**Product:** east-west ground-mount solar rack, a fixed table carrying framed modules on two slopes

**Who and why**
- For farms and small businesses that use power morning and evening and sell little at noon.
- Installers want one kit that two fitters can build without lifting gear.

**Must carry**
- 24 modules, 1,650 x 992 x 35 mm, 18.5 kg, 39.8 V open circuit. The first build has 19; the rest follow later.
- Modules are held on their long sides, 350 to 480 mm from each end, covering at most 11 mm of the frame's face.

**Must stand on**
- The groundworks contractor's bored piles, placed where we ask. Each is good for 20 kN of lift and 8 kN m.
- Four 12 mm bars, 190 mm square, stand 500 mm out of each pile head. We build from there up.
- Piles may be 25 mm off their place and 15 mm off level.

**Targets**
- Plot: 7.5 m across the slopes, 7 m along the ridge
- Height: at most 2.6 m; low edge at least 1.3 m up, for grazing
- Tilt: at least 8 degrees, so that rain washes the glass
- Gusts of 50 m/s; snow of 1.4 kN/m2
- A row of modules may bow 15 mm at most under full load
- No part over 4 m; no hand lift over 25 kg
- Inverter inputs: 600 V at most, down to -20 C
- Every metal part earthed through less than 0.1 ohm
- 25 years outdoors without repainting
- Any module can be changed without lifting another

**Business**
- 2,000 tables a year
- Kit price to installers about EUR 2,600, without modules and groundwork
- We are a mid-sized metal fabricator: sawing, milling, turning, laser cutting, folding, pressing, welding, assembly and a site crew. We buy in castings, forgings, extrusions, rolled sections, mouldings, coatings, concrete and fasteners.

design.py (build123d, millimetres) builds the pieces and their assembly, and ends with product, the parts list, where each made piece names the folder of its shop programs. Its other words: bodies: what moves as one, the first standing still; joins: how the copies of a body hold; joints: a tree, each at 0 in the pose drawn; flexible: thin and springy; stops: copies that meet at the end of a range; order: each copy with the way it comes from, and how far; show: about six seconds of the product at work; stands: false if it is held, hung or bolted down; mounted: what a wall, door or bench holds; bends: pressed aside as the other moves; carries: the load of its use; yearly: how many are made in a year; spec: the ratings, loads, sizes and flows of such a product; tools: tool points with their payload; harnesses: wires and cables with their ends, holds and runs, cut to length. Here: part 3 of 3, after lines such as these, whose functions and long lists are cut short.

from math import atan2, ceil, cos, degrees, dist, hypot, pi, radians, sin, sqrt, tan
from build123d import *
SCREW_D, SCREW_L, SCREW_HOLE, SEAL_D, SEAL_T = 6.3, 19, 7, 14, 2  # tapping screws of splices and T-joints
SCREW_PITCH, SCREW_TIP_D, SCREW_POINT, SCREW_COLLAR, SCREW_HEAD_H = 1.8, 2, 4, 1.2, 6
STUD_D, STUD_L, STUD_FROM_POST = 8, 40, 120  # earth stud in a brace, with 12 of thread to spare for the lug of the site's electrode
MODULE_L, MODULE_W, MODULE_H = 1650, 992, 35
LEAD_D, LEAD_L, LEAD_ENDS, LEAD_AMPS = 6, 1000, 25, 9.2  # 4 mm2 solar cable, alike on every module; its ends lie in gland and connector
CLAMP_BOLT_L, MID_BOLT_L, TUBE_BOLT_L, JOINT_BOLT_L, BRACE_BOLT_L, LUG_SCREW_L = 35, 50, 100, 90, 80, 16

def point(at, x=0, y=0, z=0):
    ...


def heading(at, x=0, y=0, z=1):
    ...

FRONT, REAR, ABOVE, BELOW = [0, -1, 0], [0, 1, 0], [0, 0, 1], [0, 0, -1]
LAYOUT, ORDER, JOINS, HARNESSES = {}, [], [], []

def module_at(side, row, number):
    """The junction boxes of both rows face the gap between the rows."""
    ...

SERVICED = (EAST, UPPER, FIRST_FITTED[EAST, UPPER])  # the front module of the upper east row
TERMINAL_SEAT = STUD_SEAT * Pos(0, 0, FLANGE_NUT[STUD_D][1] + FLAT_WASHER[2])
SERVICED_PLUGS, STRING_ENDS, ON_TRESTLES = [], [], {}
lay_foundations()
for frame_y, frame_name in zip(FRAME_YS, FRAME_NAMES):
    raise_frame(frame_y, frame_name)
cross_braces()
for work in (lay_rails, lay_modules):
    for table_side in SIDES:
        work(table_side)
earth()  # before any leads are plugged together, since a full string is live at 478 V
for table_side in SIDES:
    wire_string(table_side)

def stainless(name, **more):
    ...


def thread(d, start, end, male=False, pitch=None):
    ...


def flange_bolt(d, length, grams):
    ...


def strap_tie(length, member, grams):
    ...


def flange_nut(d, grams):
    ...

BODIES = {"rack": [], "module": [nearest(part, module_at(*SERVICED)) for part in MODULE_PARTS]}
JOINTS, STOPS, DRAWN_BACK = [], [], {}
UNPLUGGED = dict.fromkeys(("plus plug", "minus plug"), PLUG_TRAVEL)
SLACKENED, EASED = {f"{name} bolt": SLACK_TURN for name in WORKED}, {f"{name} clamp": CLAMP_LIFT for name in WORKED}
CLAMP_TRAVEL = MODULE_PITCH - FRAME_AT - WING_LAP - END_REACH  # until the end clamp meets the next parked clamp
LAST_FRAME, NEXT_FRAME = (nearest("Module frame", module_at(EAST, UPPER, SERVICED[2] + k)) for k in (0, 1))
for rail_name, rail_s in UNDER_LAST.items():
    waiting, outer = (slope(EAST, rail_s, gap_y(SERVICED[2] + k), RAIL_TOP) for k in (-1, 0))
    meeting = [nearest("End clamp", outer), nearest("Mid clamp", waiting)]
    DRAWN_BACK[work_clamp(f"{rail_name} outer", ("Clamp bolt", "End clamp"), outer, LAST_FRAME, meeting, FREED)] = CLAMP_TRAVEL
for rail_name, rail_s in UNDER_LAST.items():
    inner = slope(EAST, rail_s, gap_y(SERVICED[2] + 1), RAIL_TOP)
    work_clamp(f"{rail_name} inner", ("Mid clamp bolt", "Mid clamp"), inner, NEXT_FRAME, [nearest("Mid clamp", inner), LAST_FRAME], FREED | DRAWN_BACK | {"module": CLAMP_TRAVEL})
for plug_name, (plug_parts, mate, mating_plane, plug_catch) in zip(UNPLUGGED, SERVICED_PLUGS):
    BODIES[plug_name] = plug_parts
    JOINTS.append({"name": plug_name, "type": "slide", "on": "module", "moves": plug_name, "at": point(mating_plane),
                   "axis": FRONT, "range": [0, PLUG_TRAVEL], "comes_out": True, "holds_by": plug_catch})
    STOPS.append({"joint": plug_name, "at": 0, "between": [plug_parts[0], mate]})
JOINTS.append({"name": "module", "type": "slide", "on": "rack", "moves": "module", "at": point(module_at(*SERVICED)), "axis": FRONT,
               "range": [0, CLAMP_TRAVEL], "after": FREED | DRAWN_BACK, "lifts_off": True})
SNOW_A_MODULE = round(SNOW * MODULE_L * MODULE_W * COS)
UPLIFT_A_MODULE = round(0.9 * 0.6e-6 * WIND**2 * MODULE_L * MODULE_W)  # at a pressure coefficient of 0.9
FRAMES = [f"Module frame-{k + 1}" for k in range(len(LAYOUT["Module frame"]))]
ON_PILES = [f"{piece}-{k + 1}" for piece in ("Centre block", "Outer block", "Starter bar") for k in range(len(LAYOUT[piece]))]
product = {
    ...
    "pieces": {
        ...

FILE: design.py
        "PV female cap": {"bought": "sealing cap for a female 4 mm PV connector, IP67", "material": "TPE", "finish": "black rubber", "grams": 1.5},
        "PV male cap": {"bought": "sealing cap for a male 4 mm PV connector, IP67", "material": "TPE", "finish": "black rubber", "grams": 2},
        "Connector clip": stainless("spring edge clip for PV connectors", flexible=True, grams=3),
        "Ring terminal": {"bought": f"bare ring terminal 16 mm2, M{STUD_D}", "material": "copper, tinned", "finish": "tin", "grams": 6.5},
        "Cable tie": strap_tie(300, "a 55 square post", 2),
        "Rail tie": strap_tie(370, "a rail", 2.5),
        "Rafter tie": strap_tie(370, "a rafter", 2.5),
        "Clamp bolt": stainless(f"ISO4762 M8x{CLAMP_BOLT_L}"),
        "Mid clamp bolt": stainless(f"ISO4762 M8x{MID_BOLT_L}"),
        "Tube bolt": flange_bolt(12, TUBE_BOLT_L, 111),
        "Joint bolt": flange_bolt(12, JOINT_BOLT_L, 102),
        "Brace bolt": flange_bolt(10, BRACE_BOLT_L, 64),
        "Lug screw": stainless(f"ISO4017 M6x{LUG_SCREW_L}"),
        "Earth stud": stainless(f"ISO4017 M{STUD_D}x{STUD_L}"),
        "Nut M8": stainless("ISO4032 M8"),
        "Nut M12": stainless("ISO4032 M12"),
        "Washer M8": stainless("ISO7089 M8"),
        "Flange nut M8": flange_nut(8, 8),
        "Flange nut M10": flange_nut(10, 13),
        "Flange nut M12": flange_nut(12, 22),
        "Anchor washer": stainless("large washer ISO7093 M12, 37 x 3, stainless", grams=22),
        "Spring washer M8": stainless("spring lock washer M8, DIN 7980, square section, 8.1 x 12.7 x 2", grams=1),
        "Spring washer M12": stainless("spring lock washer M12, DIN 127 B, 12.2 x 21.1 x 2.5", grams=4),
        "Tapping screw": stainless("hexagon washer head tapping screw ST6.3 x 19, stainless", grams=8,
                                  threads=[thread(SCREW_D, [0, 0, 0], [0, 0, -SCREW_L], True, -SCREW_PITCH)]),
        "Stop screw": stainless("serrated hexagon flange tapping screw ST6.3 x 19, stainless", grams=8,
                                threads=[thread(SCREW_D, [0, 0, 0], [0, 0, -SCREW_L], True, -SCREW_PITCH)]),
        "Sealing washer": {"bought": "EPDM sealing washer 6.3 x 14 x 2", "material": "rubber EPDM", "finish": "black rubber", "grams": 0.3},
    },
    "bodies": BODIES,
    "joins": JOINS,
    "joints": JOINTS,
    "stops": STOPS,
    "bends": [catch for *_, catch in SERVICED_PLUGS],
    # Supplies: west string, 12 modules, 391 V DC (478 open), 9.2 A; east string, 7 modules so far, 228 V DC (279 open), 9.2 A.
    # Each junction box has a plus lead with a female and a minus lead with a male connector (one pin, 1000 V, 30 A), both of 4 mm2 and 1000 long.
    # Modules count from a string's minus: net W5/6 joins the plus of W5 to the minus of W6. Each lead has two ties, the east link three, of UV-stabilised PA66 for 105 C.
    # Both strings end at capped connectors under the rear edge (W-, W+, E-, E+); isolator and inverter stand apart.
    # A single string gives 9.8 A at most, so it needs no fuse; the two differ in voltage and face, and each takes an inverter input of its own.
    # Earth (PE): module frame by clip and rafter by strip to the rail, then clip, lug, 16 mm2 tinned wire, ring terminal; the site's electrode joins at the earth stud.
    # Front and rear rail are bonded through the splice by its serrated screws; rafter to T-joint by the stop screw; every tube to its T-joint, post head
    # or anchor plate by a bonding washer at each end; braces to posts and post head to ridge tube by serrated flanges.
    "harnesses": HARNESSES,
    "order": ORDER,
    "stands": False,
    "mounted": ON_PILES,
    "show": [{"move": UNPLUGGED | SLACKENED, "seconds": 0.5}, {"move": EASED, "seconds": 0.2}, {"move": DRAWN_BACK, "seconds": 0.7},
             {"move": {"module": CLAMP_TRAVEL}, "seconds": 1.6}, {"move": {"module": 0}, "seconds": 1.6},
             {"move": dict.fromkeys(DRAWN_BACK, 0), "seconds": 0.7}, {"move": dict.fromkeys(EASED, 0), "seconds": 0.2},
             {"move": dict.fromkeys(UNPLUGGED | SLACKENED, 0), "seconds": 0.5}],
    "tools": [{"on": LAST_FRAME, "at": point(module_at(*SERVICED), z=MODULE_H), "payload_kg": round(SNOW_A_MODULE / 9.81)}],
    "carries": [{"on": FRAMES, "newtons": SNOW_A_MODULE * len(FRAMES)}],
    "spec": {
        "size": [6570, 6225, 2285],
        "grams": 2670000,
        "volts": 478, "amps": LEAD_AMPS, "hz": 0, "ka": 0.012, "watts": 5700, "watts_lost": 16,  # lost in 38 m of leads
        "ip": "IP67",  # of junction boxes and mated connectors
        "mates": [*([plug, plug.rpartition("-")[0]] for plug in STRING_ENDS), ["Ring terminal-1", "lug M8"],
                  ["Earth stud-1", "stud M8", point(TERMINAL_SEAT), heading(TERMINAL_SEAT)]],
        "loads": [{"on": frame, "newtons": UPLIFT_A_MODULE, "way": heading(at)} for frame, at in zip(FRAMES, LAYOUT["Module frame"])],
        "swap": {"pull": FRONT, "grip": LAST_FRAME, "release": "upper outer bolt", "live": False, "tools": True},
    },
}
